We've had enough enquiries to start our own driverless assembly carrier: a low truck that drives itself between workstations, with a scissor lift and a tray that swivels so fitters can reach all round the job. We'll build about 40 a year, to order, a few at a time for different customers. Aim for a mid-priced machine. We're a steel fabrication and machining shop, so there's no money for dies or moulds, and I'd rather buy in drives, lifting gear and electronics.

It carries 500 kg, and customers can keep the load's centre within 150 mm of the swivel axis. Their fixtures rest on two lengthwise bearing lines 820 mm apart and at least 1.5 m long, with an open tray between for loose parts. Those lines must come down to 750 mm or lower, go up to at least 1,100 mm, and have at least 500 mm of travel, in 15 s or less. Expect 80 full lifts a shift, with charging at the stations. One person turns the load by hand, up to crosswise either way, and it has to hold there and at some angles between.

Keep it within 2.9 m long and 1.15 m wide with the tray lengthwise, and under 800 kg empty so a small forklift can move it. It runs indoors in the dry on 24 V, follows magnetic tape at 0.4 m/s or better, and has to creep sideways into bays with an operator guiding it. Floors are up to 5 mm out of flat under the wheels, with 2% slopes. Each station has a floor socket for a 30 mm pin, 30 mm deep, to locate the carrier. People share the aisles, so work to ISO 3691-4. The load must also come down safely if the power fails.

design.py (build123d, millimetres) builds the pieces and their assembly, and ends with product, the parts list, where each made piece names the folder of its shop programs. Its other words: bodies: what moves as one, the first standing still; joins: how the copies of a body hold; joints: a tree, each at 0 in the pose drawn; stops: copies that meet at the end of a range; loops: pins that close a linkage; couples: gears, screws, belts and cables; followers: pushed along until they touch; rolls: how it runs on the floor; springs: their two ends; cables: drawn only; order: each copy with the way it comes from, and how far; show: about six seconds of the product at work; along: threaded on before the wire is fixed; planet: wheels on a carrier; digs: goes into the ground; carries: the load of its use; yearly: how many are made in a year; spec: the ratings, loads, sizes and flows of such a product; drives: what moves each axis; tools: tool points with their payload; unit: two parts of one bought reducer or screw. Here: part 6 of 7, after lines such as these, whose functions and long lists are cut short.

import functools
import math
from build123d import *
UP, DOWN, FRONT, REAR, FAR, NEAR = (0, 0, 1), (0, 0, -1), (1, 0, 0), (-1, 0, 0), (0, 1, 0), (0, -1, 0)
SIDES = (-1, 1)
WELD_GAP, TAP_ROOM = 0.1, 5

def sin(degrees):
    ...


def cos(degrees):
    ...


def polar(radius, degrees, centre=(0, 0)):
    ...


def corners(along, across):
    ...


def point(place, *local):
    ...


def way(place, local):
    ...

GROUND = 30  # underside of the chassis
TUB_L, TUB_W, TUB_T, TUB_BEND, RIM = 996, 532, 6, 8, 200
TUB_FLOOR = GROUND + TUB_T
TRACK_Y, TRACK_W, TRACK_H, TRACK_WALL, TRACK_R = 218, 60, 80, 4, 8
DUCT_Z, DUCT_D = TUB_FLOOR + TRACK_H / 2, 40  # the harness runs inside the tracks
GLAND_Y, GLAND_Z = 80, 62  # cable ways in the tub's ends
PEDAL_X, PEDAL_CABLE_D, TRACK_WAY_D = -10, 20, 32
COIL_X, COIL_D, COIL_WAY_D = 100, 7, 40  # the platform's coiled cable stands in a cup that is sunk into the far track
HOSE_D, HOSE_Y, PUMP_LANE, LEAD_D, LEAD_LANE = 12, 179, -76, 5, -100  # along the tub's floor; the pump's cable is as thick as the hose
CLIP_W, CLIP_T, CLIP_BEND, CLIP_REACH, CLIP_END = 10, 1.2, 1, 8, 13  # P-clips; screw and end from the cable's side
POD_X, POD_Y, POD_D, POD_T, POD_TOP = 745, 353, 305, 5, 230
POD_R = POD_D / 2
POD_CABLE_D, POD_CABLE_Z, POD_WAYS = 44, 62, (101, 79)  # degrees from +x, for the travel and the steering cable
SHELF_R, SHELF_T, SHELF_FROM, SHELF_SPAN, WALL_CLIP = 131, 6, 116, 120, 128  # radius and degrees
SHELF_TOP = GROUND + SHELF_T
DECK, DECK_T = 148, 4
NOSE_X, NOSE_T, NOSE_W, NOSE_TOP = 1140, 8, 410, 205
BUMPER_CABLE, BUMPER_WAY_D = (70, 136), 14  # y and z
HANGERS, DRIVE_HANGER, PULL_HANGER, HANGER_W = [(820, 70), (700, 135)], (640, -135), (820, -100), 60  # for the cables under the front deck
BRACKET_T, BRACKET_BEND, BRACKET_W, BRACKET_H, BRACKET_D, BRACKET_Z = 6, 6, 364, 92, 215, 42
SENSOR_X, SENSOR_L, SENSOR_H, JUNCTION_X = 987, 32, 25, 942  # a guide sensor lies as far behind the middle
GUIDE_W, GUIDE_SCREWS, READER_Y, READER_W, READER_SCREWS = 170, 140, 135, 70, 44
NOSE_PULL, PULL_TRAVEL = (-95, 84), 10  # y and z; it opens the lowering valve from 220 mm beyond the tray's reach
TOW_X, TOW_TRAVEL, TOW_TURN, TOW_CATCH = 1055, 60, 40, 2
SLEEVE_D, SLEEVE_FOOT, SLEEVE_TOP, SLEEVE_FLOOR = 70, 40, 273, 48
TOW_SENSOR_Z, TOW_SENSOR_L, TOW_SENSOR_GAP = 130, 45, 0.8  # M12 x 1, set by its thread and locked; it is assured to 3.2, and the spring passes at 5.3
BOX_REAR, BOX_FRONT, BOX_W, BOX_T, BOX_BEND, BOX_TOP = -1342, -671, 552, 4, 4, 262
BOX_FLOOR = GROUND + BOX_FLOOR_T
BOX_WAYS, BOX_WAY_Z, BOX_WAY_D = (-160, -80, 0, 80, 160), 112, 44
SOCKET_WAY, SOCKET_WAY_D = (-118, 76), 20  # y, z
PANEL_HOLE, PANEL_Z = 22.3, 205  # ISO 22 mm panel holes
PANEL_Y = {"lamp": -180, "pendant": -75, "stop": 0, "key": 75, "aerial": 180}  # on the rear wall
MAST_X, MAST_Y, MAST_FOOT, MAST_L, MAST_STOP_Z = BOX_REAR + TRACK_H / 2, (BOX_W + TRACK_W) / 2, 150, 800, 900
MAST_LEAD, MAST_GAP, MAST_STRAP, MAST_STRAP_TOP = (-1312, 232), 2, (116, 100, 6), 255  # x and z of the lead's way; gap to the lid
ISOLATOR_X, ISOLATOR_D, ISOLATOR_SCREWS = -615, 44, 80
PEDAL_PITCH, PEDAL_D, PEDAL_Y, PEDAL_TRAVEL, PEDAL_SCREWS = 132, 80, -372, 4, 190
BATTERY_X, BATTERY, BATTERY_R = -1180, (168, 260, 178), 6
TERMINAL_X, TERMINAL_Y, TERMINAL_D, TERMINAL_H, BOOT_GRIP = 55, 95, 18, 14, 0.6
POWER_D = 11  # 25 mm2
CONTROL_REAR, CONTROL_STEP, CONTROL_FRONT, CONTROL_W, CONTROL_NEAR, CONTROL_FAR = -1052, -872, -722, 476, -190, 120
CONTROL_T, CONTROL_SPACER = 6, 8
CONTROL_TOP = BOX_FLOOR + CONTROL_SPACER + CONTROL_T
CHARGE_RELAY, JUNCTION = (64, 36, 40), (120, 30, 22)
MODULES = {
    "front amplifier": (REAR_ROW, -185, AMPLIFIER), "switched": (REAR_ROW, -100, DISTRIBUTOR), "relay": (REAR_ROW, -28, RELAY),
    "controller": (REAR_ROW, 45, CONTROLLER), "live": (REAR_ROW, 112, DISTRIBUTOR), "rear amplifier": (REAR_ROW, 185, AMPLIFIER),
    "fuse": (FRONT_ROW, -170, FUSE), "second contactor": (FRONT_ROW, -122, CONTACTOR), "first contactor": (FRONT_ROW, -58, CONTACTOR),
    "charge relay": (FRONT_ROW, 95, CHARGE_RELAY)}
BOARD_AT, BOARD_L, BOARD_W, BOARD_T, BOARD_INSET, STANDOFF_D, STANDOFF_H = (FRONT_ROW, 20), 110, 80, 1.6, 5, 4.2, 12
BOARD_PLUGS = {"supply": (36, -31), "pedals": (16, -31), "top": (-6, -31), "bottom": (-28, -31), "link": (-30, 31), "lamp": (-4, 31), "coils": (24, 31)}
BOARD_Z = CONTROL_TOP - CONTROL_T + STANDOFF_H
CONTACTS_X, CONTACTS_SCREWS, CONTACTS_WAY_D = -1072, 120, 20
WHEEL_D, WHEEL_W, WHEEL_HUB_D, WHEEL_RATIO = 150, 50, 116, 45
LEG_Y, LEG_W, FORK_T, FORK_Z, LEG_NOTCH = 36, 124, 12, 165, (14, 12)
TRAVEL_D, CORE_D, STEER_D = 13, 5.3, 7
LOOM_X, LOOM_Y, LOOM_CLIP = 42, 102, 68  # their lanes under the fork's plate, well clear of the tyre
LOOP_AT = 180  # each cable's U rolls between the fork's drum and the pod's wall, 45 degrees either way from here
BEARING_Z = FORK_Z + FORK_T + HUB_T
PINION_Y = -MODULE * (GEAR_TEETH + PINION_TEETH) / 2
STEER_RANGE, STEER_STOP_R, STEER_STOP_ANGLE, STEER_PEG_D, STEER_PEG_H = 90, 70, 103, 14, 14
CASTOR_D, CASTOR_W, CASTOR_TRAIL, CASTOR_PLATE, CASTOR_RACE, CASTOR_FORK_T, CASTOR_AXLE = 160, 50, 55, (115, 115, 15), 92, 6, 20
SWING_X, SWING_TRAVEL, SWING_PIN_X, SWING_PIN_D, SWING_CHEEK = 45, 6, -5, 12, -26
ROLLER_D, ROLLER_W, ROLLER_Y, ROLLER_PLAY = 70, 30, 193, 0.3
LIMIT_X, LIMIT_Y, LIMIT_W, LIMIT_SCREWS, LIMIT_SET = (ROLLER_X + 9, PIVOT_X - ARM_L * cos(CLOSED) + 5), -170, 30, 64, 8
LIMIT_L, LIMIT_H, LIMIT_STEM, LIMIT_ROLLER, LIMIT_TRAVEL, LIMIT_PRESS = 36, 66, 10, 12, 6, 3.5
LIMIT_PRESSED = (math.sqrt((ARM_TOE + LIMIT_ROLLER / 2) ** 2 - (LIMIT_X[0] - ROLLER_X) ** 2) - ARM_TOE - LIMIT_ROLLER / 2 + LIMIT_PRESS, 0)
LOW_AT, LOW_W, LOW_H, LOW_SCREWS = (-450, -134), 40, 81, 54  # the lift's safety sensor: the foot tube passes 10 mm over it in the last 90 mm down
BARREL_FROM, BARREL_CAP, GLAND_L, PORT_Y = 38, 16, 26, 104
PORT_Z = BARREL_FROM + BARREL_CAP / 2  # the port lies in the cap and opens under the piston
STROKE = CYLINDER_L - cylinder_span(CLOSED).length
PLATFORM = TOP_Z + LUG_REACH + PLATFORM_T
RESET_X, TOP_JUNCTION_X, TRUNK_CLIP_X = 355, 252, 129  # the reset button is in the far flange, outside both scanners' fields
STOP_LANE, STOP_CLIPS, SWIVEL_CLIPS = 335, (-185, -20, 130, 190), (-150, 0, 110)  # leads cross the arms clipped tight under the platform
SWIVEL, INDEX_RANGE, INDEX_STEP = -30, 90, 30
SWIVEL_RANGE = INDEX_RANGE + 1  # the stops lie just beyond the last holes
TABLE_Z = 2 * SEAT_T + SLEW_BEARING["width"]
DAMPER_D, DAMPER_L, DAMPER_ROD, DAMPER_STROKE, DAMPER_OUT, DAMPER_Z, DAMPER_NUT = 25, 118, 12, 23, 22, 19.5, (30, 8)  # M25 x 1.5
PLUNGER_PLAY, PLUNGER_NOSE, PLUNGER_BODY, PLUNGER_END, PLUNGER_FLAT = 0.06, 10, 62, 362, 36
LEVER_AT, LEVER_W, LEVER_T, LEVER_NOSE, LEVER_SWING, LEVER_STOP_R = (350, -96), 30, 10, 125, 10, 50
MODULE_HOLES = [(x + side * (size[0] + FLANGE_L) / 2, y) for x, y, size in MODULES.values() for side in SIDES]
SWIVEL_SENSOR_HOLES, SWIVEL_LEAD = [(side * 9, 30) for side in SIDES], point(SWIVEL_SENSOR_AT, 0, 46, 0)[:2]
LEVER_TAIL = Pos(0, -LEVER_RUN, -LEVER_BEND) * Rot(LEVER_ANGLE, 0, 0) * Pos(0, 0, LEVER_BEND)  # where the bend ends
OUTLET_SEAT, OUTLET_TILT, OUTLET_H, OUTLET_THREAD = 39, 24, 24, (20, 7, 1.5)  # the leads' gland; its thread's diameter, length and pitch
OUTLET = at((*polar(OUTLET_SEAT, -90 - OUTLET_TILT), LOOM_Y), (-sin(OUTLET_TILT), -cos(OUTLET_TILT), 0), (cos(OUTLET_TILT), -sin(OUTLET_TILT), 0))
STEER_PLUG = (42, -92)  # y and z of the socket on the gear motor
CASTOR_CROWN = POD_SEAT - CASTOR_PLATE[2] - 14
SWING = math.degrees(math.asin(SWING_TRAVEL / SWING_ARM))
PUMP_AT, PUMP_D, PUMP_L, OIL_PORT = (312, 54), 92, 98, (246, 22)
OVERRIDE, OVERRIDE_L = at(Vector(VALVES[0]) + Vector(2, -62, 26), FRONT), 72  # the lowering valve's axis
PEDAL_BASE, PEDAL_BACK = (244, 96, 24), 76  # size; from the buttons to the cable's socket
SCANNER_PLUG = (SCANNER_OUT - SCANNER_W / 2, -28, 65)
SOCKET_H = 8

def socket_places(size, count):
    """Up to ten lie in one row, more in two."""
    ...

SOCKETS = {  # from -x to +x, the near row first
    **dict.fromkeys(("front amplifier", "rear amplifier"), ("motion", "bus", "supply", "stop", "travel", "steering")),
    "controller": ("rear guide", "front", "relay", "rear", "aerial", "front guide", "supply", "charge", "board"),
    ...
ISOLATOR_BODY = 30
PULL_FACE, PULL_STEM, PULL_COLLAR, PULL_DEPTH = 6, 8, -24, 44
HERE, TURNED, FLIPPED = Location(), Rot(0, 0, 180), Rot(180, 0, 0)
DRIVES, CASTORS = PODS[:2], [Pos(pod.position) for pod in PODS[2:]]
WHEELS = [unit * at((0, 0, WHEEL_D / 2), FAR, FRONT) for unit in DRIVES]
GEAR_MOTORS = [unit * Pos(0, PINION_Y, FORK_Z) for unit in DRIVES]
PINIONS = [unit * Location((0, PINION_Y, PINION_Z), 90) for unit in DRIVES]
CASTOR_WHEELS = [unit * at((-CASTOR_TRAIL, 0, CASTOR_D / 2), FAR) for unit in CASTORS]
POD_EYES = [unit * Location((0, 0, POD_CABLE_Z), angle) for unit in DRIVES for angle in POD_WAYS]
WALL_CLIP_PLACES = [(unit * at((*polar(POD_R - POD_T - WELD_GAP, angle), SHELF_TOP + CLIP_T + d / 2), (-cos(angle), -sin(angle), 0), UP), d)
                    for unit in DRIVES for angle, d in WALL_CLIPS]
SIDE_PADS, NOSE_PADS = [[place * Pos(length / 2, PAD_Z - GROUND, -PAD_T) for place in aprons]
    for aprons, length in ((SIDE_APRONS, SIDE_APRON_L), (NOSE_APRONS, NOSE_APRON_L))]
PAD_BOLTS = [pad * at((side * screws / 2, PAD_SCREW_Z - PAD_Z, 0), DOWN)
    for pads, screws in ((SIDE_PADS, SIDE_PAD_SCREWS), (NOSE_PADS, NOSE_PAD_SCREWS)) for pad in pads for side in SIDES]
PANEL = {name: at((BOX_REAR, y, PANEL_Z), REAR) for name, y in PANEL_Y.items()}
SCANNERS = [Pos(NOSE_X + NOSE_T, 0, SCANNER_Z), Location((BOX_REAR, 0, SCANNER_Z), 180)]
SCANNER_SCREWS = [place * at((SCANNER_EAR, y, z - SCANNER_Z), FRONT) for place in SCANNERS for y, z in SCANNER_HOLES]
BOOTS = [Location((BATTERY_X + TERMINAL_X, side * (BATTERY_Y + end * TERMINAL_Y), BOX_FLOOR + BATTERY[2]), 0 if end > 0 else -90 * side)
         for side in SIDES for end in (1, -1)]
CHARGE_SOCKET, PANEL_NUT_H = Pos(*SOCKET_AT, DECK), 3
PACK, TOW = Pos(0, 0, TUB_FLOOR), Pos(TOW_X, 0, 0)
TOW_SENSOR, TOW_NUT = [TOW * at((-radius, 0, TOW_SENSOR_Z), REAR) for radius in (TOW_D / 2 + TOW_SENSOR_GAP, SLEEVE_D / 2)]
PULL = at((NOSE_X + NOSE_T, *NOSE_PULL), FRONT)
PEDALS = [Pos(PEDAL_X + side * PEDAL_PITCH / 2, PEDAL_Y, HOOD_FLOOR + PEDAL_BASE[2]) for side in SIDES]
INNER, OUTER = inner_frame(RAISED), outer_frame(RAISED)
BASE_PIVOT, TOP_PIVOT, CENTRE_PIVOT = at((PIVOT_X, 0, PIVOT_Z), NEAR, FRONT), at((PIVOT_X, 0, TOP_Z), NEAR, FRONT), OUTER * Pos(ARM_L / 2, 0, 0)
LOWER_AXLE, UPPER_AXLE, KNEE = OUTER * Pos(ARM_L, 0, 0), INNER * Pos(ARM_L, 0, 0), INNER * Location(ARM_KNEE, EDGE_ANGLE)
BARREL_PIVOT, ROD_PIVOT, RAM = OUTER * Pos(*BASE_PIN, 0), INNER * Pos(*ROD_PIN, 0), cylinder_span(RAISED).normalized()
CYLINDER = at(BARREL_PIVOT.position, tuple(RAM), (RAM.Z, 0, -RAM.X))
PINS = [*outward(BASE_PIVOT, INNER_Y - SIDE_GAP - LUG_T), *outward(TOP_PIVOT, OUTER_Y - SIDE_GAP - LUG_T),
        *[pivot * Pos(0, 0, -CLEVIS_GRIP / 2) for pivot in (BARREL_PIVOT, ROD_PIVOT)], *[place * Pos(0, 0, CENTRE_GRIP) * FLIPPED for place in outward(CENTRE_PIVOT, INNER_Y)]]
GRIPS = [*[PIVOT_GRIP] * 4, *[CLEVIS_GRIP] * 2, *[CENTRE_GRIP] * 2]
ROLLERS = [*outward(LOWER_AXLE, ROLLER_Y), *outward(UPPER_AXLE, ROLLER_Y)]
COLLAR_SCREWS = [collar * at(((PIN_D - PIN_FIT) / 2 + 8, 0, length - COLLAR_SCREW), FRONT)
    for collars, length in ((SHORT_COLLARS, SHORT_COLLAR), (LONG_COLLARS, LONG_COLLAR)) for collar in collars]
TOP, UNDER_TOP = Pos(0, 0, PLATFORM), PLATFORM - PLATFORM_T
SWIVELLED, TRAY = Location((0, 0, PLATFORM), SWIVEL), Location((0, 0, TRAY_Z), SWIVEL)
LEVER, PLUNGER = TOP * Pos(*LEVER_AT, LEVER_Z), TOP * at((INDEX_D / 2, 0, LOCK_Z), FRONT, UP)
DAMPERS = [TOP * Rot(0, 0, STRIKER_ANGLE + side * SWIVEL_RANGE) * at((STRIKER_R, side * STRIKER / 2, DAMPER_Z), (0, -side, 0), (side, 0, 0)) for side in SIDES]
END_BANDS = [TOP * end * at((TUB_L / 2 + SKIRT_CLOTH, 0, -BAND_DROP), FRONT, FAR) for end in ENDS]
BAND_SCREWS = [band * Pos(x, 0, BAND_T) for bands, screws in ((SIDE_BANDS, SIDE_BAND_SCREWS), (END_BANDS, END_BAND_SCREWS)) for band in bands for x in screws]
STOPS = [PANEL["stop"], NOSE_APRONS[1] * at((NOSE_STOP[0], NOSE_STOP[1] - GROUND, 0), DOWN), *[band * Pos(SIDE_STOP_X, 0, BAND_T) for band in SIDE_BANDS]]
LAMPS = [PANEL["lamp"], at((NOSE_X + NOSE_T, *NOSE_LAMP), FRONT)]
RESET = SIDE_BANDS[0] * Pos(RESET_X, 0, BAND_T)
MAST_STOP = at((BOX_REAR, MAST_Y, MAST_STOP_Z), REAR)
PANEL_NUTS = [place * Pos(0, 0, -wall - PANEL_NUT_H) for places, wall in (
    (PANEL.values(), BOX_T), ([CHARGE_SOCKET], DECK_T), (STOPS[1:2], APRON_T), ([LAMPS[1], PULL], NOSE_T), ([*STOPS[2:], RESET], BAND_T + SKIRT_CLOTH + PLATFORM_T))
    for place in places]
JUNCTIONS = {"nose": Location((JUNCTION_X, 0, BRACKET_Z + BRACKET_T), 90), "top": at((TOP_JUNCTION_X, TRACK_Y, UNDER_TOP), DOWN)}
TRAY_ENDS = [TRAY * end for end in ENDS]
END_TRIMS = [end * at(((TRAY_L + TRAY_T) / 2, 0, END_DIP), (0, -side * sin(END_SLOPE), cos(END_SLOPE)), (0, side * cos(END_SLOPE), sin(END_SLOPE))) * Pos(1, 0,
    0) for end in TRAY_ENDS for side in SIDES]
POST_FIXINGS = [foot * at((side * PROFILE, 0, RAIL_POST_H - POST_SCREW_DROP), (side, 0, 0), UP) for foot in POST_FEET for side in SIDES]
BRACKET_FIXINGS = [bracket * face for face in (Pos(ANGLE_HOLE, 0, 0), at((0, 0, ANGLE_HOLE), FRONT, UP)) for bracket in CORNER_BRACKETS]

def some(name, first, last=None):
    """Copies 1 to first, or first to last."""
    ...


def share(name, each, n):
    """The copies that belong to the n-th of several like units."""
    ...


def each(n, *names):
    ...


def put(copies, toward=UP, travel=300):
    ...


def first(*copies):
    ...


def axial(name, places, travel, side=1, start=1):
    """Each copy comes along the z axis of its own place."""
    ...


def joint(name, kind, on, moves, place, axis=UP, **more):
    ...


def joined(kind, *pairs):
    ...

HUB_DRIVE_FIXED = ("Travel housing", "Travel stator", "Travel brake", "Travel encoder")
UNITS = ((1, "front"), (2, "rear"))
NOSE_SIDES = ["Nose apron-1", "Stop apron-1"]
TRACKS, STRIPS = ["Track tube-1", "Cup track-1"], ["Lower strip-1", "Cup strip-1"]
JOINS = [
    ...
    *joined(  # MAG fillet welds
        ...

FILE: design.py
        ("Platform-1", [*some("Platform end", 2), *some("Upper strip", 2), *some("Top lug", 4), *some("Damper bracket", 2),
                        *each(1, "Doubler", "Stop post", "Lever pivot", "Lever rest", "Ring shroud", "Inner seat")]),
        *[(f"Upper strip-{n}", share("Guard post", 2, n + 2)) for n in (1, 2)], ("Turntable-1", ["Index ring-1", "Outer seat-1", "Swivel striker-1"]),
        *[(f"Tray side-{n}", [copy for name in ("Tray end", "End flat", "Cross flat", "Cross strap") for copy in some(name, 2)]) for n in (1, 2)],
        *[(f"Cross flat-{n}", f"Cross strap-{n}") for n in (1, 2)],
        *[(f"End flat-{n}", f"Tray keel-{n}") for n in (1, 2)], ("End flat-1", "Tray socket-1")),
    *joined(  # press fits
        "press", ("Inner arm-1", "Arm bush-2"), ("Inner arm-2", "Arm bush-1"), *[(f"Outer arm-{n}", [f"Arm bush-{n + 2}", f"Arm bush-{n + 4}"]) for n in (1, 2)],
        *[(f"Roller-{k}", f"Roller bush-{k}") for k in range(1, 5)], ("Pin sleeve-1", "Pin bush-1"), ("Stop mast-1", "Mast plug-1"),
        ("Lock plunger-1", "Plunger pin-1"), ("Control plate-1", some("Standoff", 4)), *[(f"Battery-{n}", share("Terminal boot", 2, n)) for n in (1, 2)],
        *[(f"Cross profile-{n}", share("Profile cap", 2, n)) for n in (1, 2)], *[(f"Rail-{n}", share("Rail cap", 2, n)) for n in (1, 2)]),
    *joined("glue", ("Tub-1", "Hook tape-1"), ("Battery frame-1", "Battery liner-1"), ("Lock lever-1", "Lever grip-1"),
        *[(f"Tray side-{n}", each(n, "Short trim", "Middle trim", "Long trim")) for n in (1, 2)],
        *[(f"Tray end-{n}", share("End trim", 2, n)) for n in (1, 2)]),
    *joined("sew", ("Skirt pleats-1", "Skirt collar-1")),
    *joined("rests", *[(f"Service pin-{n}", f"Guard bar-{n}") for n in (1, 2)])]

JOINTS = [
    joint("inner arms", "hinge", "chassis", "inner frame", BASE_PIVOT),
    joint("outer arms", "hinge", "inner frame", "outer frame", CENTRE_PIVOT),
    joint("platform pivot", "hinge", "outer frame", "platform", TOP_PIVOT),
    joint("cylinder pivot", "hinge", "outer frame", "barrel", BARREL_PIVOT),
    joint("lift", "slide", "barrel", "rod", CYLINDER, range=[-STROKE, 0]),
    *[joint(f"roller {k}", "hinge", "outer frame" if k < 3 else "inner frame", f"roller {k}", place * Pos(0, 0, ROLLER_W / 2)) for k, place in enumerate(ROLLERS, 1)],
    joint("swivel", "hinge", "platform", "tray", TOP * Pos(0, 0, TABLE_Z / 2), range=[-SWIVEL_RANGE - SWIVEL, SWIVEL_RANGE - SWIVEL], after={"lock lever": LEVER_SWING},
        holds_by=["Lock plunger-1", "Index ring-1"]),
    joint("lock lever", "hinge", "platform", "lever", LEVER, DOWN, range=[0, LEVER_SWING], holds_by="hand"),
    joint("plunger", "slide", "platform", "plunger", PLUNGER * Pos(0, 0, PLUNGER_BODY / 2)),
    joint("front pin", "turn-slide", "chassis", "front pin", TOW * Pos(0, 0, SLEEVE_TOP), DOWN, range={"slide": [0, TOW_TRAVEL], "turn": [-TOW_TURN, 0]},
        after={"front pin.slide": TOW_TRAVEL}, holds_by=["Front pin-1", "Pin stop screw-1"]),
    joint("castor swivel 1", "hinge", "chassis", "castor 1", CASTORS[0] * Pos(0, 0, CASTOR_CROWN)),
    joint("castor wheel 1", "hinge", "castor 1", "castor wheel 1", CASTOR_WHEELS[0]),
    joint("castor swivel 2", "hinge", "chassis", "castor 2", CASTORS[1] * Pos(0, 0, CASTOR_CROWN)),
    joint("castor arm", "hinge", "castor 2", "castor arm", CASTORS[1] * Pos(SWING_X, 0, CASTOR_D / 2), FAR, range=[-SWING, SWING], holds_by="load"),
    joint("castor wheel 2", "hinge", "castor arm", "castor wheel 2", CASTOR_WHEELS[1]),
    joint("lowering knob", "slide", "chassis", "lowering knob", PULL, range=[0, PULL_TRAVEL], holds_by="hand"),  # against the valve's own spring
    *[joint(f"damper {n}", "slide", "platform", f"damper rod {n}", place, range=[-DAMPER_STROKE, 0]) for n, place in enumerate(DAMPERS, 1)],
    joint("isolator", "hinge", "chassis", "isolator key", Pos(ISOLATOR_X, 0, DECK), range=[0, 90], holds_by=["Isolator key-1", "Isolator-1"])]
for n, end in UNITS:
    JOINTS += [
        joint(f"{end} steering", "hinge", "chassis", f"{end} fork", DRIVES[n - 1] * Pos(0, 0, BEARING_Z), range=[-STEER_RANGE, STEER_RANGE]),
        joint(f"{end} pinion", "hinge", f"{end} fork", f"{end} pinion", GEAR_MOTORS[n - 1]),
        joint(f"{end} wheel", "hinge", f"{end} fork", f"{end} wheel", Pos(WHEELS[n - 1].position), FAR),
        joint(f"{end} rotor", "hinge", f"{end} fork", f"{end} rotor", Pos(WHEELS[n - 1].position), FAR),
        joint(f"limit plunger {n}", "slide", "chassis", f"limit plunger {n}", Pos(LIMIT_X[n - 1], LIMIT_Y, TUB_FLOOR + LIMIT_H),
            range=[LIMIT_PRESSED[n - 1] - LIMIT_TRAVEL, LIMIT_PRESSED[n - 1]]),
        joint(f"pedal {n}", "slide", "chassis", f"pedal {n}", PEDALS[n - 1], DOWN, range=[0, PEDAL_TRAVEL], holds_by="hand")]  # by foot, against the switch's own spring


def drive_unit_steps(n):
    inboard, unit = way(DRIVES[n - 1], FAR), DRIVES[n - 1]
    fork = [first(f"Fork plate-{n}"), put(f"Fork leg-{n}", DOWN, 50), put(share("Fork gusset", 2, n), DOWN, 60), put(f"Steering peg-{n}", UP, 30),
        put(f"Steering hub-{n}", UP, 20)]
    return {"group": f"drive {n}", "steps": [
        first(f"Steering gear-{n}"), put(each(n, "Steering outer ring", "Steering inner ring"), DOWN, 30), put(share("Gear screw", 8, n), DOWN, 40),
            put(share("Steering stop", 2, n), DOWN, 40),
        {"group": f"fork {n}", "steps": fork}, put(f"@fork {n}", DOWN, 50), put(share("Fork screw", 8, n), DOWN, 40),
        put(each(n, *HUB_DRIVE_FIXED, "Travel rotor", "Wheel hub", "Drive tyre"), way(unit, NEAR), 260), put(share("Travel screw", 6, n), inboard, 100),
        put(each(n, "Steering motor", "Steering shaft"), DOWN, 70), put(share("Steering motor screw", 3, n), UP, 60), put(f"Steering pinion-{n}", UP, 40),
            put(f"Pinion screw-{n}", way(PINIONS[n - 1], FAR), 30),
        led(f"Travel gland-{n}", way(WHEELS[n - 1] * OUTLET, (0, 0, 12)), way(unit, (0, 60, 0))),
        put([f"Travel clip-{n}", *share("Steering clip", 3, n)], DOWN, 12), put(share("Fork clip screw", 4, n), DOWN, 15),
        {"group": f"drum {n}", "steps": [first(f"Cable drum-{n}"), put(share("Drum spoke", 4, n), UP, 60)]}, put(f"@drum {n}", DOWN, 220),
        put(share("Drum screw", 4, n), DOWN, 170)]}


def led(copies, *moves):
    return {"put": [copies] if isinstance(copies, str) else copies, "path": [list(move) for move in moves]}


def pin_steps_of(k, *onward):
    pin, out = [*some("Pivot pin", 4), *some("Cylinder pin", 2), *some("Centre pin", 2)][k - 1], way(PINS[k - 1], UP)
    return [led(pin, way(PINS[k - 1], (0, 0, -GRIPS[k - 1] - 16)), *onward), led(f"Pin shim-{k}", way(PINS[k - 1], (0, 0, 14)), *onward),
            put(f"Pin circlip-{k}", out, 12)]


def roller_steps(k):
    out, collar = way(ROLLERS[k - 1], UP), f"Short collar-{k}" if k < 3 else f"Long collar-{k - 2}"
    return [put(collar, out, 110), put(f"Collar screw-{k}", way(COLLAR_SCREWS[k - 1], UP), 20),
    {"group": f"roller {k}", "steps": [first(f"Roller-{k}"), put(f"Roller bush-{k}", way(ROLLERS[k - 1], DOWN), 40)]},
            put(f"@roller {k}", out, 70), put(f"Roller shim-{k}", out, 30), put(f"Axle circlip-{k}", out, 30)]


ORDER = [
    # chassis weldment
    first("Tub-1"), put(TRACKS), put(STRIPS), put(some("Guard post", 4)), put("Tub end-1", FRONT, 50), put("Tub end-2", REAR, 50),
    put(some("Base lug", 4)),
    put("Hood floor-1", NEAR, 50), put("Hood-1", NEAR, 200), put("Front deck-1", FRONT, 50), put("Rear deck-1", REAR, 50), put(some("Pod shell", 4)),
    put([*some("Pod shield", 2), *some("Cable shelf", 4)], UP, 220), put(some("Pod disc", 4), UP, 50), put(some("Pod top", 4), UP, 50),
    put([*some("Pod strut", 4), *some("Cable hanger", 4)], DOWN, 150),
    put([*some("Plain apron", 2), *some("Side apron", 2), *NOSE_SIDES], DOWN, 150), put("Nose plate-1", FRONT, 50),
    put("Pin sleeve-1"),
    put(["Cross rib-1", "Nose rib-1", *some("Brace rib", 2)], UP, 150), put("Centre rib-1", UP, 150),
    put("Box front-1"), put("Box floor-1"), put("Battery frame-1"), put("Box shell-1"), put(some("Vent strip", 2), UP, 60), put("Lid ledge-1", UP, 50),
    put("Vent cowl-1", UP, 100), put("Stop mast-1", FAR, 50), put("Mast strap-1", REAR, 50),
    put([*some("Tub grommet", 4), *some("Tub grommet", 9, 12)], FRONT, 20), put(some("Tub grommet", 5, 8), REAR, 20), put("Pedal grommet-1", NEAR, 20),
    put([*some("Box grommet", 5), "Socket grommet-1"], REAR, 20), put("Socket grommet-2", NEAR, 20), *[put(f"Pod grommet-{k}", way(eye, REAR), 20) for k, eye in enumerate(POD_EYES, 1)],
    {"group": "cup", "steps": [first("Coil cup-1"), put("Gland nut-1", UP, 220), put("Cable gland-1", DOWN, 30)]}, put("@cup", UP, 150), put(some("Cup screw", 2), UP, 30),
    # running gear; a drive's cables are clipped to the pod's wall before it is lifted in
    *[put(copy, way(place, UP), 30) for copy, (place, _) in zip(("Travel clip-3", "Steering clip-7", "Travel clip-4", "Steering clip-8"), WALL_CLIP_PLACES)],
    *axial("Wall clip screw", [place for place, _ in WALL_CLIP_PLACES], 30),
    drive_unit_steps(1), put("@drive 1", DOWN), drive_unit_steps(2), put("@drive 2", DOWN),
    put(each(1, "Castor plate", "Castor fork", "Castor wheel"), DOWN),
    put([*each(1, "Sprung plate", "Sprung fork", "Sprung arm", "Sprung wheel"), *some("Castor spring", 2)], DOWN), put(some("Pod screw", 16), UP, 50),
    # what lies in the tub
    {"group": "pack", "steps": [first("Power pack-1"), put("Valve block-1", UP, 150), put(some("Valve screw", 3), UP, 50), put("Pump relay-1", FRONT, 100),
        put(some("Relay screw", 2), FRONT, 100)]},
    put("@pack"), put(some("Pack bolt", 2), DOWN, 40), *[put(each(n, "Limit switch", "Limit plunger")) for n in (1, 2)], put(some("Limit screw", 4), UP, 100),
    put("Lift sensor-1"), put(some("Lift sensor screw", 2), UP, 100),
    put([*some("Hose clip", 4), *some("Lead clip", 3)], UP, 30), put(some("Clip screw", 7), UP, 30),
    put(["Foot switch-1", *some("Pedal", 2)], NEAR, 200), put(some("Foot switch screw", 2), DOWN, 30), {"put": ["Hook tape-1"], "in_place": "wound"},

    # scissor
    {"group": "scissor", "steps": [
        first("Outer arm-1"), put(["Cross tube-1", "Foot tube-1"], FAR, 50), put("Outer arm-2", FAR, 50), put(some("Barrel lug", 2), way(OUTER, REAR), 50),
        put(["Arm bush-3", "Arm bush-5"], NEAR, 30), put(["Arm bush-4", "Arm bush-6"], FAR, 30),
        {"group": "inner frame", "steps": [
            first("Upper web-1"), put("Web rib-1", way(KNEE, NEAR), 50), put(some("Rod lug", 2), way(KNEE, NEAR), 50),
            put("Inner arm-1", FAR, 50), put("Lower web-1", NEAR, 50), put("Inner arm-2", NEAR, 50),
            put("Centre boss-1", FAR, 30), put("Centre boss-2", NEAR, 30), put("Arm bush-1", NEAR, 30), put("Arm bush-2", FAR, 30)]},
        put("@inner frame", way(INNER, FRONT), 800), put(some("Thrust washer", 9, 12), FRONT, 200), put(some("Pivot shim", 9, 10), FRONT, 200),
        *pin_steps_of(7), *pin_steps_of(8), *axial("Grease nipple", PINS[6:], 20, -1),
        {"group": "cylinder", "steps": [first("Cylinder barrel-1", "Cylinder rod-1"), put("Burst valve-1", FAR, 30), put("Bleed plug-1", NEAR, 30)]},
            put("@cylinder", way(OUTER, NEAR), 600), *pin_steps_of(5), *pin_steps_of(6),
        put(some("Axle", 2), FAR, 540), *[step for k in range(1, 5) for step in roller_steps(k)]]},
    put("@scissor"), *[led(some(name, 4), (0, 0, 120), (400, 0, 200)) for name in ("Thrust washer", "Pivot shim")],
    *pin_steps_of(1, (250, 0, 500)), *pin_steps_of(2, (250, 0, 500)),
    put(some("Guard bar", 2), UP, 100), put(some("Guard bolt", 4), UP, 60), put(some("Service pin", 2), UP, 100),
    # platform, swivel and lock
    {"group": "platform", "steps": [
        first("Platform-1"), put(["Doubler-1", *some("Upper strip", 2), *some("Top lug", 4)], DOWN, 100), put(some("Guard post", 5, 8), DOWN, 100),
        put("Platform end-1", FRONT, 50), put("Platform end-2", REAR, 50), put("Ring shroud-1", UP, 50),
        put([*some("Damper bracket", 2), *each(1, "Stop post", "Lever pivot", "Lever rest")], UP, 50), put("Inner seat-1", UP, 50),
        put(["Junction box-2", "Trunk clip-1", *some("Platform clip", 7)], DOWN, 100), put([*some("Junction screw", 3, 4), *some("Platform clip screw", 8)], DOWN, 100),
        *[step for n, place in enumerate(DAMPERS, 1) for step in (
            put(each(n, "Damper body", "Damper rod"), way(place, UP), 100), put(f"Damper nut-{2 * n - 1}", way(place, UP), 70), put(f"Damper nut-{2 * n}", way(place, DOWN), 90))],
        put("Swivel sensor-1", UP, 50), put(some("Swivel sensor screw", 2), UP, 50),
        {"group": "turntable", "steps": [
            first("Turntable-1"), put("Outer seat-1", DOWN, 50), put(["Index ring-1", "Swivel striker-1"], DOWN, 50),
            put(each(1, "Slewing outer ring", "Slewing inner ring"), DOWN, 60), put(some("Outer ring screw", 12), DOWN, 60)]},
        put("@turntable", UP, 100), put(some("Inner ring screw", 12), DOWN, 60),
        {"group": "lock", "steps": [first("Lock block-1"), put("Lock spring-1", REAR, 130), put("Lock plunger-1", REAR, 220), put("Plunger pin-1", UP, 30)]},
        led("@lock", (80, 0, 0), (0, 0, 100)), put(some("Lock screw", 3), DOWN, 60)]},
    put("@platform", UP, 200), *[put(some(name, 5, 8), (4, 0, -5), 400) for name in ("Thrust washer", "Pivot shim")],
    *pin_steps_of(3, (240, 0, -300)), *pin_steps_of(4, (240, 0, -300)),
    put(some("Guard bar", 3, 4), DOWN, 100), put(some("Lock nut", 4), DOWN, 30), put(some("Down stop", 4), DOWN, 100),
    put(each(1, "Skirt collar", "Skirt pleats", "Skirt hem")), put("Reset band-1", FAR, 60), put("Side band-1", NEAR, 60), *axial("End band", END_BANDS, 60),
    *axial("Band screw", BAND_SCREWS, 30), *axial("Stop button", STOPS[2:], 60, start=3), put("Reset button-1", FAR, 60),
    *[led(f"Panel nut-{k}", way(place, (0, 0, -35)), (0, 0, -300)) for k, place in enumerate(PANEL_NUTS[9:], 10)],
    {"group": "lever", "steps": [first("Lock lever-1"), put("Lever grip-1", way(LEVER_TAIL, NEAR), 100)]}, put("@lever", UP, 150), put("Lever washer-1", UP, 30),
    put("Lever screw-1", UP, 30),
    put("Bridge-1", UP, 60), put(some("Bridge screw", 2), DOWN), put("Centre plate-1", UP, 50), put([*some("Corner screw", 4), *some("Middle screw", 4)], UP, 40),
    # tray and rails
    {"group": "tray", "steps": [
        first("Tray side-1"), put([*some("End flat", 2), *some("Cross flat", 2)], way(TRAY, NEAR), 50), put("Tray side-2", way(TRAY, NEAR), 50),
            put([*some("Tray keel", 2), *some("Cross strap", 2)], DOWN, 50), put("Tray socket-1", UP, 100),
        put("Tray end-1", way(TRAY, FRONT), 50), put("Tray end-2", way(TRAY, REAR), 50),
            put([copy for name in ("Short trim", "Middle trim", "Long trim") for copy in some(name, 2)], UP, 30), *axial("End trim", END_TRIMS, 80)]},
    put("@tray", UP, 100), put(some("Tray bolt", 8), UP, 100),
    *[step for n, end in enumerate(TRAY_ENDS, 1) for step in (
        {"group": f"arm {n}", "steps": [first(f"Cross profile-{n}"), put(share("Cross nut", 2, 2 * n - 1), way(end, NEAR), 400),
            put(share("Cross nut", 2, 2 * n), way(end, FAR), 400)]}, put(f"@arm {n}", DOWN, 40))],
    put(some("Cross washer", 8), UP, 60), put(some("Cross bolt", 8), UP, 60),
    put(some("Corner nut", 4), way(TRAY, NEAR), 150), put(some("Corner nut", 5, 8), way(TRAY, FAR), 150),
    put(some("Rail post", 4), UP, 50), put([*some("Corner nut", 9, 16), *some("Post nut", 8)], UP, 160), put(some("Corner bracket", 8), UP, 170),
    *axial("Corner bracket screw", BRACKET_FIXINGS, 30), *axial("Post screw", POST_FIXINGS, 20),
    *[step for n in (1, 2) for step in (
        {"group": f"rail {n}", "steps": [first(f"Rail-{n}"), *[put(f"Rail nut-{k}", way(TRAY, REAR), 300) for k in (2 * n, 2 * n - 1)],
            *[put(f"Rail nut-{k}", way(TRAY, FRONT), 300) for k in (2 * n + 3, 2 * n + 4)],
            put(f"Rail stop nut-{2 * n - 1}", way(TRAY, REAR), 300), put(f"Rail stop nut-{2 * n}", way(TRAY, FRONT), 300),
                                         put(f"Rail cap-{2 * n - 1}", way(TRAY, FRONT), 30), put(f"Rail cap-{2 * n}", way(TRAY, REAR), 30)]}, put(f"@rail {n}", UP, 50))],
    put(some("Rail screw", 8), DOWN, 450),     *[led(share("Rail stop", 2, n), (0, 0, -100), way(TRAY, (0, side * 150, 0)), (0, 0, 250)) for n, side in enumerate(SIDES, 1)],
    put(some("Rail stop bolt", 4), DOWN, 40),
    put(["Profile cap-1", "Profile cap-4"], way(TRAY, NEAR), 30), put(["Profile cap-2", "Profile cap-3"], way(TRAY, FAR), 30),
    # nose
    put("Pin bush-1", UP, 30), put("Pin spring-1", UP, 200), put("Front pin-1", UP, 260), put("Pin stop screw-1", NEAR, 30), put("Pin cap-1", UP, 30),
    put("Cap screw-1", UP, 100), put("Pin sensor-1", REAR, 30), put("Sensor nut-1", REAR, 45),
    *axial("Stop button", STOPS[1:2], 60, start=2), put("Warning lamp-2", FRONT, 60), put(each(1, "Lowering pull", "Lowering knob"), FRONT, 60),
    *axial("Panel nut", PANEL_NUTS[6:9], 45, -1, 7),
    put("Safety scanner-1", FRONT, 60), put("Safety scanner-2", REAR, 60), *axial("Scanner screw", SCANNER_SCREWS, 50),
    {"group": "sensors", "steps": [first("Sensor bracket-1"), put(["Guide sensor-1", "Tag reader-1"], DOWN, 30), put(some("Sensor screw", 4), UP, 30),
        put("Junction box-1", UP, 40), put(some("Junction screw", 2), UP, 40)]},
    put("@sensors", DOWN, 150),
    put(some("Bracket screw", 4), FRONT, 30), put("Bumper-1", FRONT, 50), put(some("Bumper bolt", 2), REAR, 30),
    *axial("Side pad", SIDE_PADS, 20, -1), *axial("Nose pad", NOSE_PADS, 20, -1), *axial("Pad washer", PAD_BOLTS, 10), *axial("Pad bolt", PAD_BOLTS, 30),
    # electrics
    put("Charge contacts-1", DOWN, 30), put(some("Contact screw", 2), UP, 30), put(some("Plate spacer", 4)),
    {"group": "controls", "steps": [
        first("Control plate-1"), put(some("Standoff", 4), DOWN, 20), put("Lift board-1", UP, 30), put(some("Board screw", 4), UP, 20),
        put("Guide sensor-2", DOWN, 30), put(some("Guide screw", 2), UP, 30),
        put([*some("Servo amplifier", 2), *some("Main contactor", 2), *some("Distributor", 2), *each(1, "Vehicle controller", "Safety relay", "Main fuse", "Charge relay")],
            UP, 100),
        put(some("Module screw", len(MODULE_HOLES)), UP, 100)]},
    put("@controls"), put(some("Plate screw", 4)),
    put(each(1, "Stop button", "Warning lamp", "Pendant socket", "Brake key", "Aerial"), REAR, 60), put(some("Panel nut", 5), FRONT, 50), put("Charge socket-1"),
    put("Stop button-5", REAR, 60), led("Panel nut-13", (42, 0, 0), (0, 0, 150)), put("Mast plug-1", UP, 50),
    put("Panel nut-6", DOWN, 40),
    put(each(1, "Isolator", "Isolator key"), UP, 60), put(some("Isolator screw", 2), UP, 30),
    put("Battery liner-1"), put("Battery-1"), put("Battery-2"), put(some("Battery clamp", 2), UP, 60), put(some("Battery screw", 4), UP, 220),
    put(some("Terminal boot", 4), UP, 50),
    {"group": "lid", "steps": [first("Lid-1"), put("Lid handle-1", UP, 20), put("Lid lip-1", DOWN, 30)]}, put("@lid", UP, 50), put(some("Lid knob", 2), UP, 30)]


def cable(d, corners_, finish="black rubber", bodies=()):
    """Straight runs between corners, each corner bent to over three diameters; a (point, heading) pair lies on a wider bend. bodies names what carries the first of them."""
    spots, on = [Vector(c[0] if len(c) == 2 else c) for c in corners_], [*bodies, *["chassis"] * len(corners_)]
    runs = [(b - a).normalized() for a, b in zip(spots, spots[1:])]
    through = [[on[0], spots[0], runs[0]]]
    for k in range(1, len(runs)):
        back = (3 * d + 0.4) * math.tan(math.radians(runs[k - 1].get_angle(runs[k])) / 2)
        bend = [(spots[k], corners_[k][1])] if len(corners_[k]) == 2 else [(spots[k] - runs[k - 1] * back, runs[k - 1]), (spots[k] + runs[k] * back, runs[k])]
        through += [[on[k], spot, heading] for spot, heading in bend]
    through.append([on[len(runs)], spots[-1], runs[-1]])
    return {"d": d, "finish": finish, "through": [[body, list(spot), list(heading)] for body, spot, heading in through]}


def bunch(corners_, bodies):
    """A travel motor's three cores and its signal lead, side by side without twist."""
    cores, across, before = [[] for _ in range(4)], Vector(FAR), None
    for body, spot, heading in cable(TRAVEL_D, corners_, bodies=bodies)["through"]:
        ahead = Vector(heading)
        if before:
            across -= (before + ahead) * across.dot(ahead) / (1 + before.dot(ahead))
        for core, (a, b) in zip(cores, corners(CORE_D, CORE_D)):
            core.append([body, list(Vector(spot) + across * a + ahead.cross(across) * b), heading])
        before = ahead
    return [{"d": CORE_D, "finish": finish, "through": core} for core, finish in zip(cores, [*["orange rubber"] * 3, "green rubber"])]


def socket(name, label, lane):
    """From a socket of a module or junction box, or a plug of the lift board, straight out to a lane."""
    if name == "board":
        mouth = (BOARD_AT[0] + BOARD_PLUGS[label][0], BOARD_AT[1] + BOARD_PLUGS[label][1], BOARD_Z + BOARD_T + 9)
    else:
        place, size = (JUNCTIONS[name], JUNCTION) if name in JUNCTIONS else (Pos(*MODULES[name][:2], CONTROL_TOP), MODULES[name][2])
        mouth = point(place * Pos(0, 0, SOCKET_H), *socket_places(size, len(SOCKETS[name]))[SOCKETS[name].index(label)])
    return [mouth, (*mouth[:2], lane)]


def into(name, label, lane):
    return socket(name, label, lane)[::-1]


def link(d, start, end, lane, finish="grey rubber"):
    return cable(d, [*socket(*start, lane), *into(*end, lane)], finish)


def rise(x, y, z, lane):
    return [(x, y, z), (x, y, lane)]


def behind(place, depth, run):
    """From the terminals of a panel device straight on."""
    return [point(place, 0, 0, -depth), point(place, 0, 0, -depth - run)]


def from_panel(name, depth, run, lane):
    return [*behind(PANEL[name], depth, run), (BOX_REAR + depth + run, PANEL_Y[name], lane)]


def terminal(k, run=0):
    return point(BOOTS[k], TERMINAL_D / 2 + run, 0, TERMINAL_H / 2)


LOOP_FROM, LOOP_STEP, POD_EXIT_X = 144, 18, 22
FORK_CORNERS = {"travel": 8, "steering": 10}  # the upper run and the upper half of the U go with the fork


def out_of_pod(n, motor):
    """From a motor through the fork's clips, round a U that rolls between drum and wall, and back over the shelf, through the wall's clip and out.
    The U takes the whole steering range without twist, at R57 (over 10 diameters) for travel and R60 (8.5) for steering; it is drawn at the middle of its way"""
    d, side = (TRAVEL_D, 1) if motor == "travel" else (STEER_D, -1)
    high, low, lane = FORK_Z - CLIP_T - d / 2, SHELF_TOP + CLIP_T + d / 2, POD_R - POD_T - WELD_GAP - CLIP_T - d / 2
    radius, unit = (high - low) / 2, DRIVES[n - 1]

    def on_wall(angle, z, turn):
        """turn: how far the cable has gone round the U."""
        x, y = polar(lane, angle)
        return (point(unit, side * x, y, z), way(unit, (-side * sin(angle) * cos(turn), cos(angle) * cos(turn), -sin(turn))))

    def off_wall(angle, z, run):
        x, y = polar(run, angle + 90, polar(lane, angle))
        return point(unit, side * x, y, z)

    start = [point(WHEELS[n - 1] * OUTLET, 0, 0, z) for z in (OUTLET_H, (high - WHEEL_D / 2) / cos(OUTLET_TILT) - OUTLET_SEAT)] if motor == "travel" else [
        point(unit, *corner) for corner in (*rise(0, PINION_Y + STEER_PLUG[0], FORK_Z + STEER_PLUG[1], 95), (LOOM_X, -74, high), (LOOM_X, LOOM_Y, high))]
    upper = [off_wall(LOOP_FROM, high, (LOOM_Y - lane * sin(LOOP_FROM)) / cos(LOOP_FROM)), *[on_wall(angle, high, 0) for angle in range(LOOP_FROM, LOOP_AT, LOOP_STEP)]]
    loop = [on_wall(LOOP_AT + math.degrees(radius * sin(turn) / lane), low + radius * (1 + cos(turn)), turn) for turn in range(0, 181, 45)]
    lower = [on_wall(angle, low, 180) for angle in (*range(LOOP_AT - LOOP_STEP, WALL_CLIP, -LOOP_STEP), WALL_CLIP)]
    x, y = polar(lane, POD_WAYS[0] - 1)
    return [*start, *upper, *loop, *lower, off_wall(WALL_CLIP, low, -18), point(unit, side * x, y, POD_CABLE_Z + 1)]


def pod_exit(n, side, y, z):
    """Where a drive's cable, straight from its grommet, reaches y."""
    x = POD_X - side * POD_EXIT_X
    return (x if n == 1 else -x, y, z)


def along_track(side, dy, dz, before=None):
    """Rearward inside a track tube and on through the box's front; before: the corners that lead there, if it doesn't come in at the front."""
    lane = (side * TRACK_Y + dy, DUCT_Z + dz)
    return [*(before or [(TUB_L / 2 + 40, *lane)]), (-TUB_L / 2 - 30, *lane), (BOX_FRONT + 50, side * BOX_WAYS[-1] + dy, BOX_WAY_Z + dz)]


def under_deck(hangers, side, dy, dz):
    """Through the hangers' eyes, and on along a track; in the far one it steps aside for the coil's cup."""
    lane, z = side * TRACK_Y + dy, DUCT_Z + dz
    aside = [(COIL_X + dx, y, z) for dx, y in ((120, lane), (50, TRACK_Y - 16), (-50, TRACK_Y - 16), (-120, lane))] if side > 0 else []
    return along_track(side, dy, dz, [*[(x + dx, y + dy, z) for x, y in hangers for dx in (40, -30)], (TUB_L / 2 + 40, lane, z), *aside])


def from_drive(motor, side, dy, dz):
    """From the front pod to the near track."""
    return [*out_of_pod(1, motor), pod_exit(1, side, DRIVE_HANGER[1] + dy, DUCT_Z + dz), *under_deck([DRIVE_HANGER], -1, dy, dz)[1:]]


def through_gland(side, lane, z, dy, dz):
    """From a lane on the tub's floor through its rear end, and on through the box's front."""
    return [(-TUB_L / 2 + 90, lane, z), (-TUB_L / 2 + 35, side * GLAND_Y + dy, GLAND_Z + dz), (-TUB_L / 2 - 35, side * GLAND_Y + dy, GLAND_Z + dz),
            (BOX_FRONT + 40, side * GLAND_Y + dy, BOX_WAY_Z + dz)]


def turn_up(run, x, lane):
    """A run that has come through the box's front goes on to x, and rises there."""
    return [*run, *rise(x, *run[-1][1:], lane)]


def isolator_stud(side, x, lane):
    y, z = side * 7, DECK - ISOLATOR_BODY + 4
    return [(ISOLATOR_X - ISOLATOR_D / 2 + 1, y, z), *rise(x, y, z, lane)]


def charge_lead(offset, x, lane):
    y, z = SOCKET_WAY[0], SOCKET_WAY[1] - offset
    return [*behind(CHARGE_SOCKET * Pos(offset, 0, 0), 30, 42 + offset), (BOX_FRONT + 18, y, z), *rise(x, y, z, lane)]


def from_flange(place, label, lane):
    """From a button in the platform's far flange, down and over to the junction box."""
    run = behind(place, 44, 17)
    return [*run, (*run[1][:2], lane), *into("top", label, lane)]


TERMINAL_Z, SENSOR_TOP, GUIDE_LANE = terminal(0)[2], BRACKET_Z - SENSOR_H / 2, BOX_FLOOR + CONTROL_SPACER / 2
TOP_LANE, TRUNK_LANE, TOP_DROP = *[UNDER_TOP - CLIP_T - d / 2 for d in (LEAD_D, COIL_D)], UNDER_TOP - 95
HOSE_Z, LEAD_Z = [TUB_FLOOR + CLIP_T + d / 2 for d in (HOSE_D, LEAD_D)]
# Supply: two 12 V 60 Ah batteries in series, 25 mm2; plus > 150 A fuse > isolator > first contactor > second contactor > switched distributor;
#   minus > the fuse block's bar > both distributors. Each way of a distributor is two-core and has its own fuse.
# Live distributor, 24 V, from the first contactor's input: safety relay (10 A), which feeds scanners, sensors, stop circuit and nose lamp; vehicle controller (5 A),
#   which feeds guide sensors and tag reader; charge relay and floor contacts (25 A, 4 mm2), closed only at a station, so that they are dead elsewhere.
# Switched distributor, 24 V: each amplifier (30 A slow, 60 A peak, 6 mm2), the pump (50 A) and the lift board (3 A). At most 173 A for seconds, 93 A rated.
# Charge socket: to the battery's side of the isolator (15 A); its pilot contact tells the safety relay, which bars travel while a plug is in.
# Travel motor (three cores of 4 mm2), its brake and encoder (one screened lead), and steering motor with encoder (one hybrid cable): to the two axes of that end's amplifier.
# Emergency stop, two channels each to the safety relay: five stop buttons (rear, nose, both sides, and the mast's in series with the rear one) and the bumper. The relay holds both contactors' coils,
#   reads their mirror contacts and gives both amplifiers' safe torque off; when it drops, pump and drives stop and the brakes close.
#   It starts again only on the reset button, in the platform's far flange.
# Protective stop, two channels from each scanner: the drives brake and get safe torque off, while the contactors stay in and the lift works on. Travel goes on
#   by itself after 2 s of clear field and a warning. The relay switches the fields by the measured direction and speed, and mutes them at safe standstill.
# Safe motion: each amplifier hands both its safety encoders on to the relay, which makes an emergency stop beyond 0.5 m/s forward, 0.3 m/s backward or
#   0.1 m/s sideways, and on any travel with a wheel steered over 30 degrees unless the pendant's enabling switch is held.
# Travel is enabled by the relay only with the lift low (lift sensor), the tray lengthwise (swivel sensor) and the front pin up (pin sensor), two channels each.
# Brake key: while it is held, the relay feeds the amplifiers' release inputs from the live side with torque off, and the carrier is pushed by hand.
#   With flat batteries the charger gives that supply. Without power the lift is lowered by the pull knob in the nose, and stops when that is let go.
# Lift board: pedals and both limit switches in; pump relay, lowering valve and rear lamp out; serial link to the controller. Each coil takes its plus
#   through its own pedal, so a shorted transistor or a hung processor moves nothing.
# CAN: controller to both amplifiers, the tag reader and both guide sensors, which give offset and heading in either direction.
CABLES = [
    # power
    cable(POWER_D, [terminal(1), terminal(3)], "red rubber"),
    cable(POWER_D, [terminal(0), terminal(0, 50), *into("fuse", "plus", TERMINAL_Z)], "red rubber"),
    cable(POWER_D, [terminal(2), terminal(2, 50), *into("fuse", "minus", TERMINAL_Z)]),
    cable(POWER_D, [*isolator_stud(-1, -720, 190), *into("fuse", "isolator", 190)], "red rubber"),
    cable(POWER_D, [*isolator_stud(1, -750, 205), *into("first contactor", "in", 205)], "red rubber"),
    link(POWER_D, ("first contactor", "out"), ("second contactor", "in"), 160, "red rubber"),
    link(POWER_D, ("second contactor", "out"), ("switched", "plus"), 165, "red rubber"), link(POWER_D, ("fuse", "switched"), ("switched", "minus"), 145, "black rubber"),
    link(8, ("first contactor", "tap"), ("live", "plus"), 185, "red rubber"), link(8, ("fuse", "live"), ("live", "minus"), 200, "black rubber"),
    link(13, ("switched", "front"), ("front amplifier", "supply"), 160, "black rubber"),
    link(13, ("switched", "rear"), ("rear amplifier", "supply"), 175, "black rubber"),
    cable(HOSE_D, [point(PACK, 413, 78, 64), point(PACK, 462, 78, 64), (462, PUMP_LANE, HOSE_Z),
                   *turn_up(through_gland(-1, PUMP_LANE, HOSE_Z, 4, -4), -755, 185), *into("switched", "pump", 185)]),
    *[cable(7, [point(PACK, 390, 104, z), point(PACK, 390, 150, z), point(PACK, x, 150, z)], finish)
      for (x, z), finish in ((polar(PUMP_D / 2, 0, PUMP_AT), "red rubber"), (polar(PUMP_D / 2, 20, PUMP_AT), "black rubber"))],
    # charging
    cable(10, [*rise(CONTACTS_X, 0, GROUND, 155), *into("charge relay", "in", 155)]),
    link(10, ("charge relay", "out"), ("live", "charge"), 135, "black rubber"), link(4, ("charge relay", "coil"), ("controller", "charge"), 120),
    cable(7, [*charge_lead(2.5, -720, 120), *into("fuse", "socket", 120)]),
    cable(4, [*charge_lead(-4, -690, 245), *into("relay", "pilot", 245)], "grey rubber"),
    # control
    link(6, ("live", "relay"), ("relay", "supply"), 145), link(6, ("live", "controller"), ("controller", "supply"), 135),
    link(5, ("switched", "board"), ("board", "supply"), 125), link(5, ("controller", "board"), ("board", "link"), 135),
    link(5, ("controller", "relay"), ("relay", "controller"), 135), link(5, ("controller", "front"), ("front amplifier", "bus"), 175, "violet rubber"),
    link(5, ("controller", "rear"), ("rear amplifier", "bus"), 120, "violet rubber"),
    cable(4, [*from_panel("lamp", 30, 22, 245), (BATTERY_X + 100, -120, 245), *into("board", "lamp", 245)], "grey rubber"),
    cable(4, [*from_panel("aerial", 24, 22, 240), *into("controller", "aerial", 240)]),
    # stop circuit
    link(6, ("relay", "first"), ("first contactor", "coil"), 150, "yellow rubber"), link(6, ("relay", "second"), ("second contactor", "coil"), 150, "yellow rubber"),
    link(6, ("relay", "front"), ("front amplifier", "stop"), 195, "yellow rubber"), link(6, ("relay", "rear"), ("rear amplifier", "stop"), 195, "yellow rubber"),
    link(6, ("relay", "front motion"), ("front amplifier", "motion"), 210, "green rubber"), link(6, ("relay", "rear motion"), ("rear amplifier", "motion"), 210, "green rubber"),
    cable(LEAD_D, [(LOW_AT[0], LOW_AT[1] + LOW_W / 2, GLAND_Z + 9), (LOW_AT[0], 6 - GLAND_Y, GLAND_Z + 9),
                   *turn_up(through_gland(-1, 0, 0, 6, 9)[2:], -700, 230), *into("relay", "lift", 230)], "yellow rubber"),
    cable(5, [*from_panel("stop", 44, 18, 240), *into("relay", "stop", 240)], "yellow rubber"),
    cable(LEAD_D, [*behind(MAST_STOP, 44, 18), (MAST_LEAD[0], MAST_Y, MAST_LEAD[1]), (MAST_LEAD[0], 0, MAST_LEAD[1]), (MAST_LEAD[0], 0, PANEL_Z + 9.5)],
          "yellow rubber"),  # down the mast to the rear button's terminals
    cable(5, [*from_panel("pendant", 30, 32, 240), *into("relay", "pendant", 240)], "yellow rubber"),
    cable(5, [*from_panel("key", 44, 18, 240), *into("relay", "key", 240)], "grey rubber"),
    cable(6, [point(SCANNERS[1], *SCANNER_PLUG), *rise(BOX_REAR + 60, *point(SCANNERS[1], *SCANNER_PLUG)[1:], 235), *into("relay", "scanner", 235)], "yellow rubber"),
    # drive units
    *bunch([*turn_up(from_drive("travel", 1, -2, -10), -715, 245), *into("front amplifier", "travel", 245)], ["front fork"] * FORK_CORNERS["travel"]),
    cable(STEER_D, [*turn_up(from_drive("steering", -1, 10, -4), -790, 170), *into("front amplifier", "steering", 170)],
          "green rubber", ["front fork"] * FORK_CORNERS["steering"]),
    *bunch([*out_of_pod(2, "travel"), *rise(*pod_exit(2, 1, 130, POD_CABLE_Z), 200), *into("rear amplifier", "travel", 200)], ["rear fork"] * FORK_CORNERS["travel"]),
    cable(STEER_D, [*out_of_pod(2, "steering"), *rise(*pod_exit(2, -1, 135, POD_CABLE_Z), 135), *into("rear amplifier", "steering", 135)],
          "green rubber", ["rear fork"] * FORK_CORNERS["steering"]),
    # nose
    cable(9, [*socket("nose", "trunk", 124), *turn_up(under_deck(HANGERS, 1, -9, 6), -745, 175), *into("relay", "nose", 175)], "yellow rubber"),
    cable(6, [point(SCANNERS[0], *SCANNER_PLUG), (1098, SCANNER_PLUG[1], 104), (1075, -50, 104), *into("nose", "scanner", 104)], "yellow rubber"),
    cable(6, [(NOSE_X + NOSE_T, *BUMPER_CABLE), (1040, *BUMPER_CABLE), (1000, 50, 120), *into("nose", "bumper", 120)], "yellow rubber"),
    cable(4, [*behind(TOW_SENSOR * FLIPPED, TOW_SENSOR_L, 8), *into("nose", "pin", TOW_SENSOR_Z)], "grey rubber"),
    cable(4, [*behind(LAMPS[1], 30, 25), *into("nose", "lamp", 100)], "grey rubber"),
    cable(5, [*behind(STOPS[1], 44, 30), *into("nose", "stop", 112)], "yellow rubber"),
    cable(6, [(SENSOR_X - SENSOR_L / 2, 60, SENSOR_TOP), (SENSOR_X - 80, 60, SENSOR_TOP),
              *turn_up(under_deck(HANGERS, 1, -6, -7), -765, 150), *into("controller", "front guide", 150)], "violet rubber"),
    cable(5, [(SENSOR_X - SENSOR_L / 2, READER_Y, SENSOR_TOP), (SENSOR_X - 45, READER_Y, SENSOR_TOP), (SENSOR_X - 45, 75, SENSOR_TOP),
              (SENSOR_X - SENSOR_L / 2, 75, SENSOR_TOP)], "violet rubber"),
    cable(5, [(-SENSOR_X - SENSOR_L / 2, 35, GUIDE_LANE), *rise(CONTROL_REAR - 14, 35, GUIDE_LANE, 160), *into("controller", "rear guide", 160)], "violet rubber"),
    # Platform. Between its clip and the cup's floor, 260 to 860 mm apart, the trunk is a coil 28 across: 230 mm closed, and drawn out 3.6 times. It is drawn straight
    cable(COIL_D, [*socket("top", "trunk", TOP_DROP), *rise(TRUNK_CLIP_X + 29, TRACK_Y, TOP_DROP, TRUNK_LANE), *rise(COIL_X, TRACK_Y, TRUNK_LANE, DUCT_Z - 30),
                   *turn_up(along_track(1, 8, 0, [(0, TRACK_Y, DUCT_Z - 30), (-100, TRACK_Y + 8, DUCT_Z)]), -770, 170), *into("relay", "platform", 170)],
          "yellow rubber", ["platform"] * 5),
    cable(LEAD_D, from_flange(STOPS[2], "far stop", TOP_DROP - 24), "yellow rubber", ["platform"] * 5),
    cable(LEAD_D, from_flange(RESET, "reset", TOP_DROP - 12), "grey rubber", ["platform"] * 5),
    cable(LEAD_D, [*behind(STOPS[3], 44, 18), (STOP_LANE, -TRACK_Y + 10, TOP_LANE), *rise(STOP_LANE, TRACK_Y - 5, TOP_LANE, TOP_DROP), *into("top", "near stop", TOP_DROP)],
          "yellow rubber", ["platform"] * 7),
    cable(LEAD_D, [*rise(*SWIVEL_LEAD, PLATFORM, UNDER_TOP - 11), *[(x, SWIVEL_LEAD[1], TOP_LANE) for x in (SWIVEL_CLIPS[0] - 15, SWIVEL_CLIPS[-1] + 30)],
                   *rise(SWIVEL_CLIPS[-1] + 30, TRACK_Y - 15, TOP_LANE, TOP_DROP - 12), *into("top", "swivel", TOP_DROP - 12)], "yellow rubber", ["platform"] * 8),
    # lift
    cable(6, [(PEDAL_X, PEDAL_Y + PEDAL_BACK, DUCT_Z), (PEDAL_X, -TRACK_Y, DUCT_Z),
              *turn_up(along_track(-1, 0, 9, [(-200, -TRACK_Y, DUCT_Z + 9)]), -695, 215), *into("board", "pedals", 215)], "grey rubber"),
    cable(LEAD_D, [(LIMIT_X[0], LIMIT_Y + LIMIT_W / 2, LEAD_Z), (LIMIT_X[0], LEAD_LANE, LEAD_Z),
                   *turn_up(through_gland(-1, LEAD_LANE, LEAD_Z, -9, -2), -715, 170), *into("board", "top", 170)], "grey rubber"),
    cable(LEAD_D, [(LIMIT_X[1] - LIMIT_L / 2, LIMIT_Y, GLAND_Z + 9), *[(LOW_AT[0] - 26, y, GLAND_Z + 9) for y in (LIMIT_Y, -GLAND_Y - 3)],
                   *turn_up(through_gland(-1, 0, 0, -3, 9)[2:], -695, 155), *into("board", "bottom", 155)], "grey rubber"),
    cable(LEAD_D, [point(PACK, 423, 10, 30), point(PACK, 445, 10, 30), (445, -65, LEAD_Z), (30, -65, LEAD_Z), (30, GLAND_Y, LEAD_Z),
                   *turn_up(through_gland(1, GLAND_Y, LEAD_Z, 0, 0), -695, 145), *into("board", "coils", 145)], "grey rubber"),
    cable(4, [point(PACK, 423, 35, 60), point(PACK, 450, 35, 60), point(PACK, 450, 60, 85), point(PACK, 413, 60, 85)], "grey rubber"),
    cable(6, [*behind(PACK * OVERRIDE * FLIPPED, OVERRIDE_L, 90), *[(PULL_HANGER[0] + dx, PULL_HANGER[1], DUCT_Z) for dx in (-60, 60)],
              *behind(PULL, PULL_DEPTH, 60)[::-1]]),  # Bowden cable from the lowering valve to its knob
    # Thermoplastic hose SAE 100 R7, DN6, 200 bar, bend radius 35. Its loop unrolls along the tub's floor as the barrel moves; it is drawn raised
    cable(HOSE_D, [point(CYLINDER, 30, PORT_Y, PORT_Z), point(CYLINDER, 95, PORT_Y, PORT_Z), (0, PORT_Y, HOSE_Z), (-200, PORT_Y, HOSE_Z), (-200, HOSE_Y, HOSE_Z),
                   (140, HOSE_Y, HOSE_Z), point(PACK, OIL_PORT[0], HOSE_Y, OIL_PORT[1]), point(PACK, OIL_PORT[0], 99, OIL_PORT[1])], bodies=["barrel"] * 2)]

product = {
    "name": "Guided assembly carrier with scissor lift and swivelling tray",
    "yearly": 40,
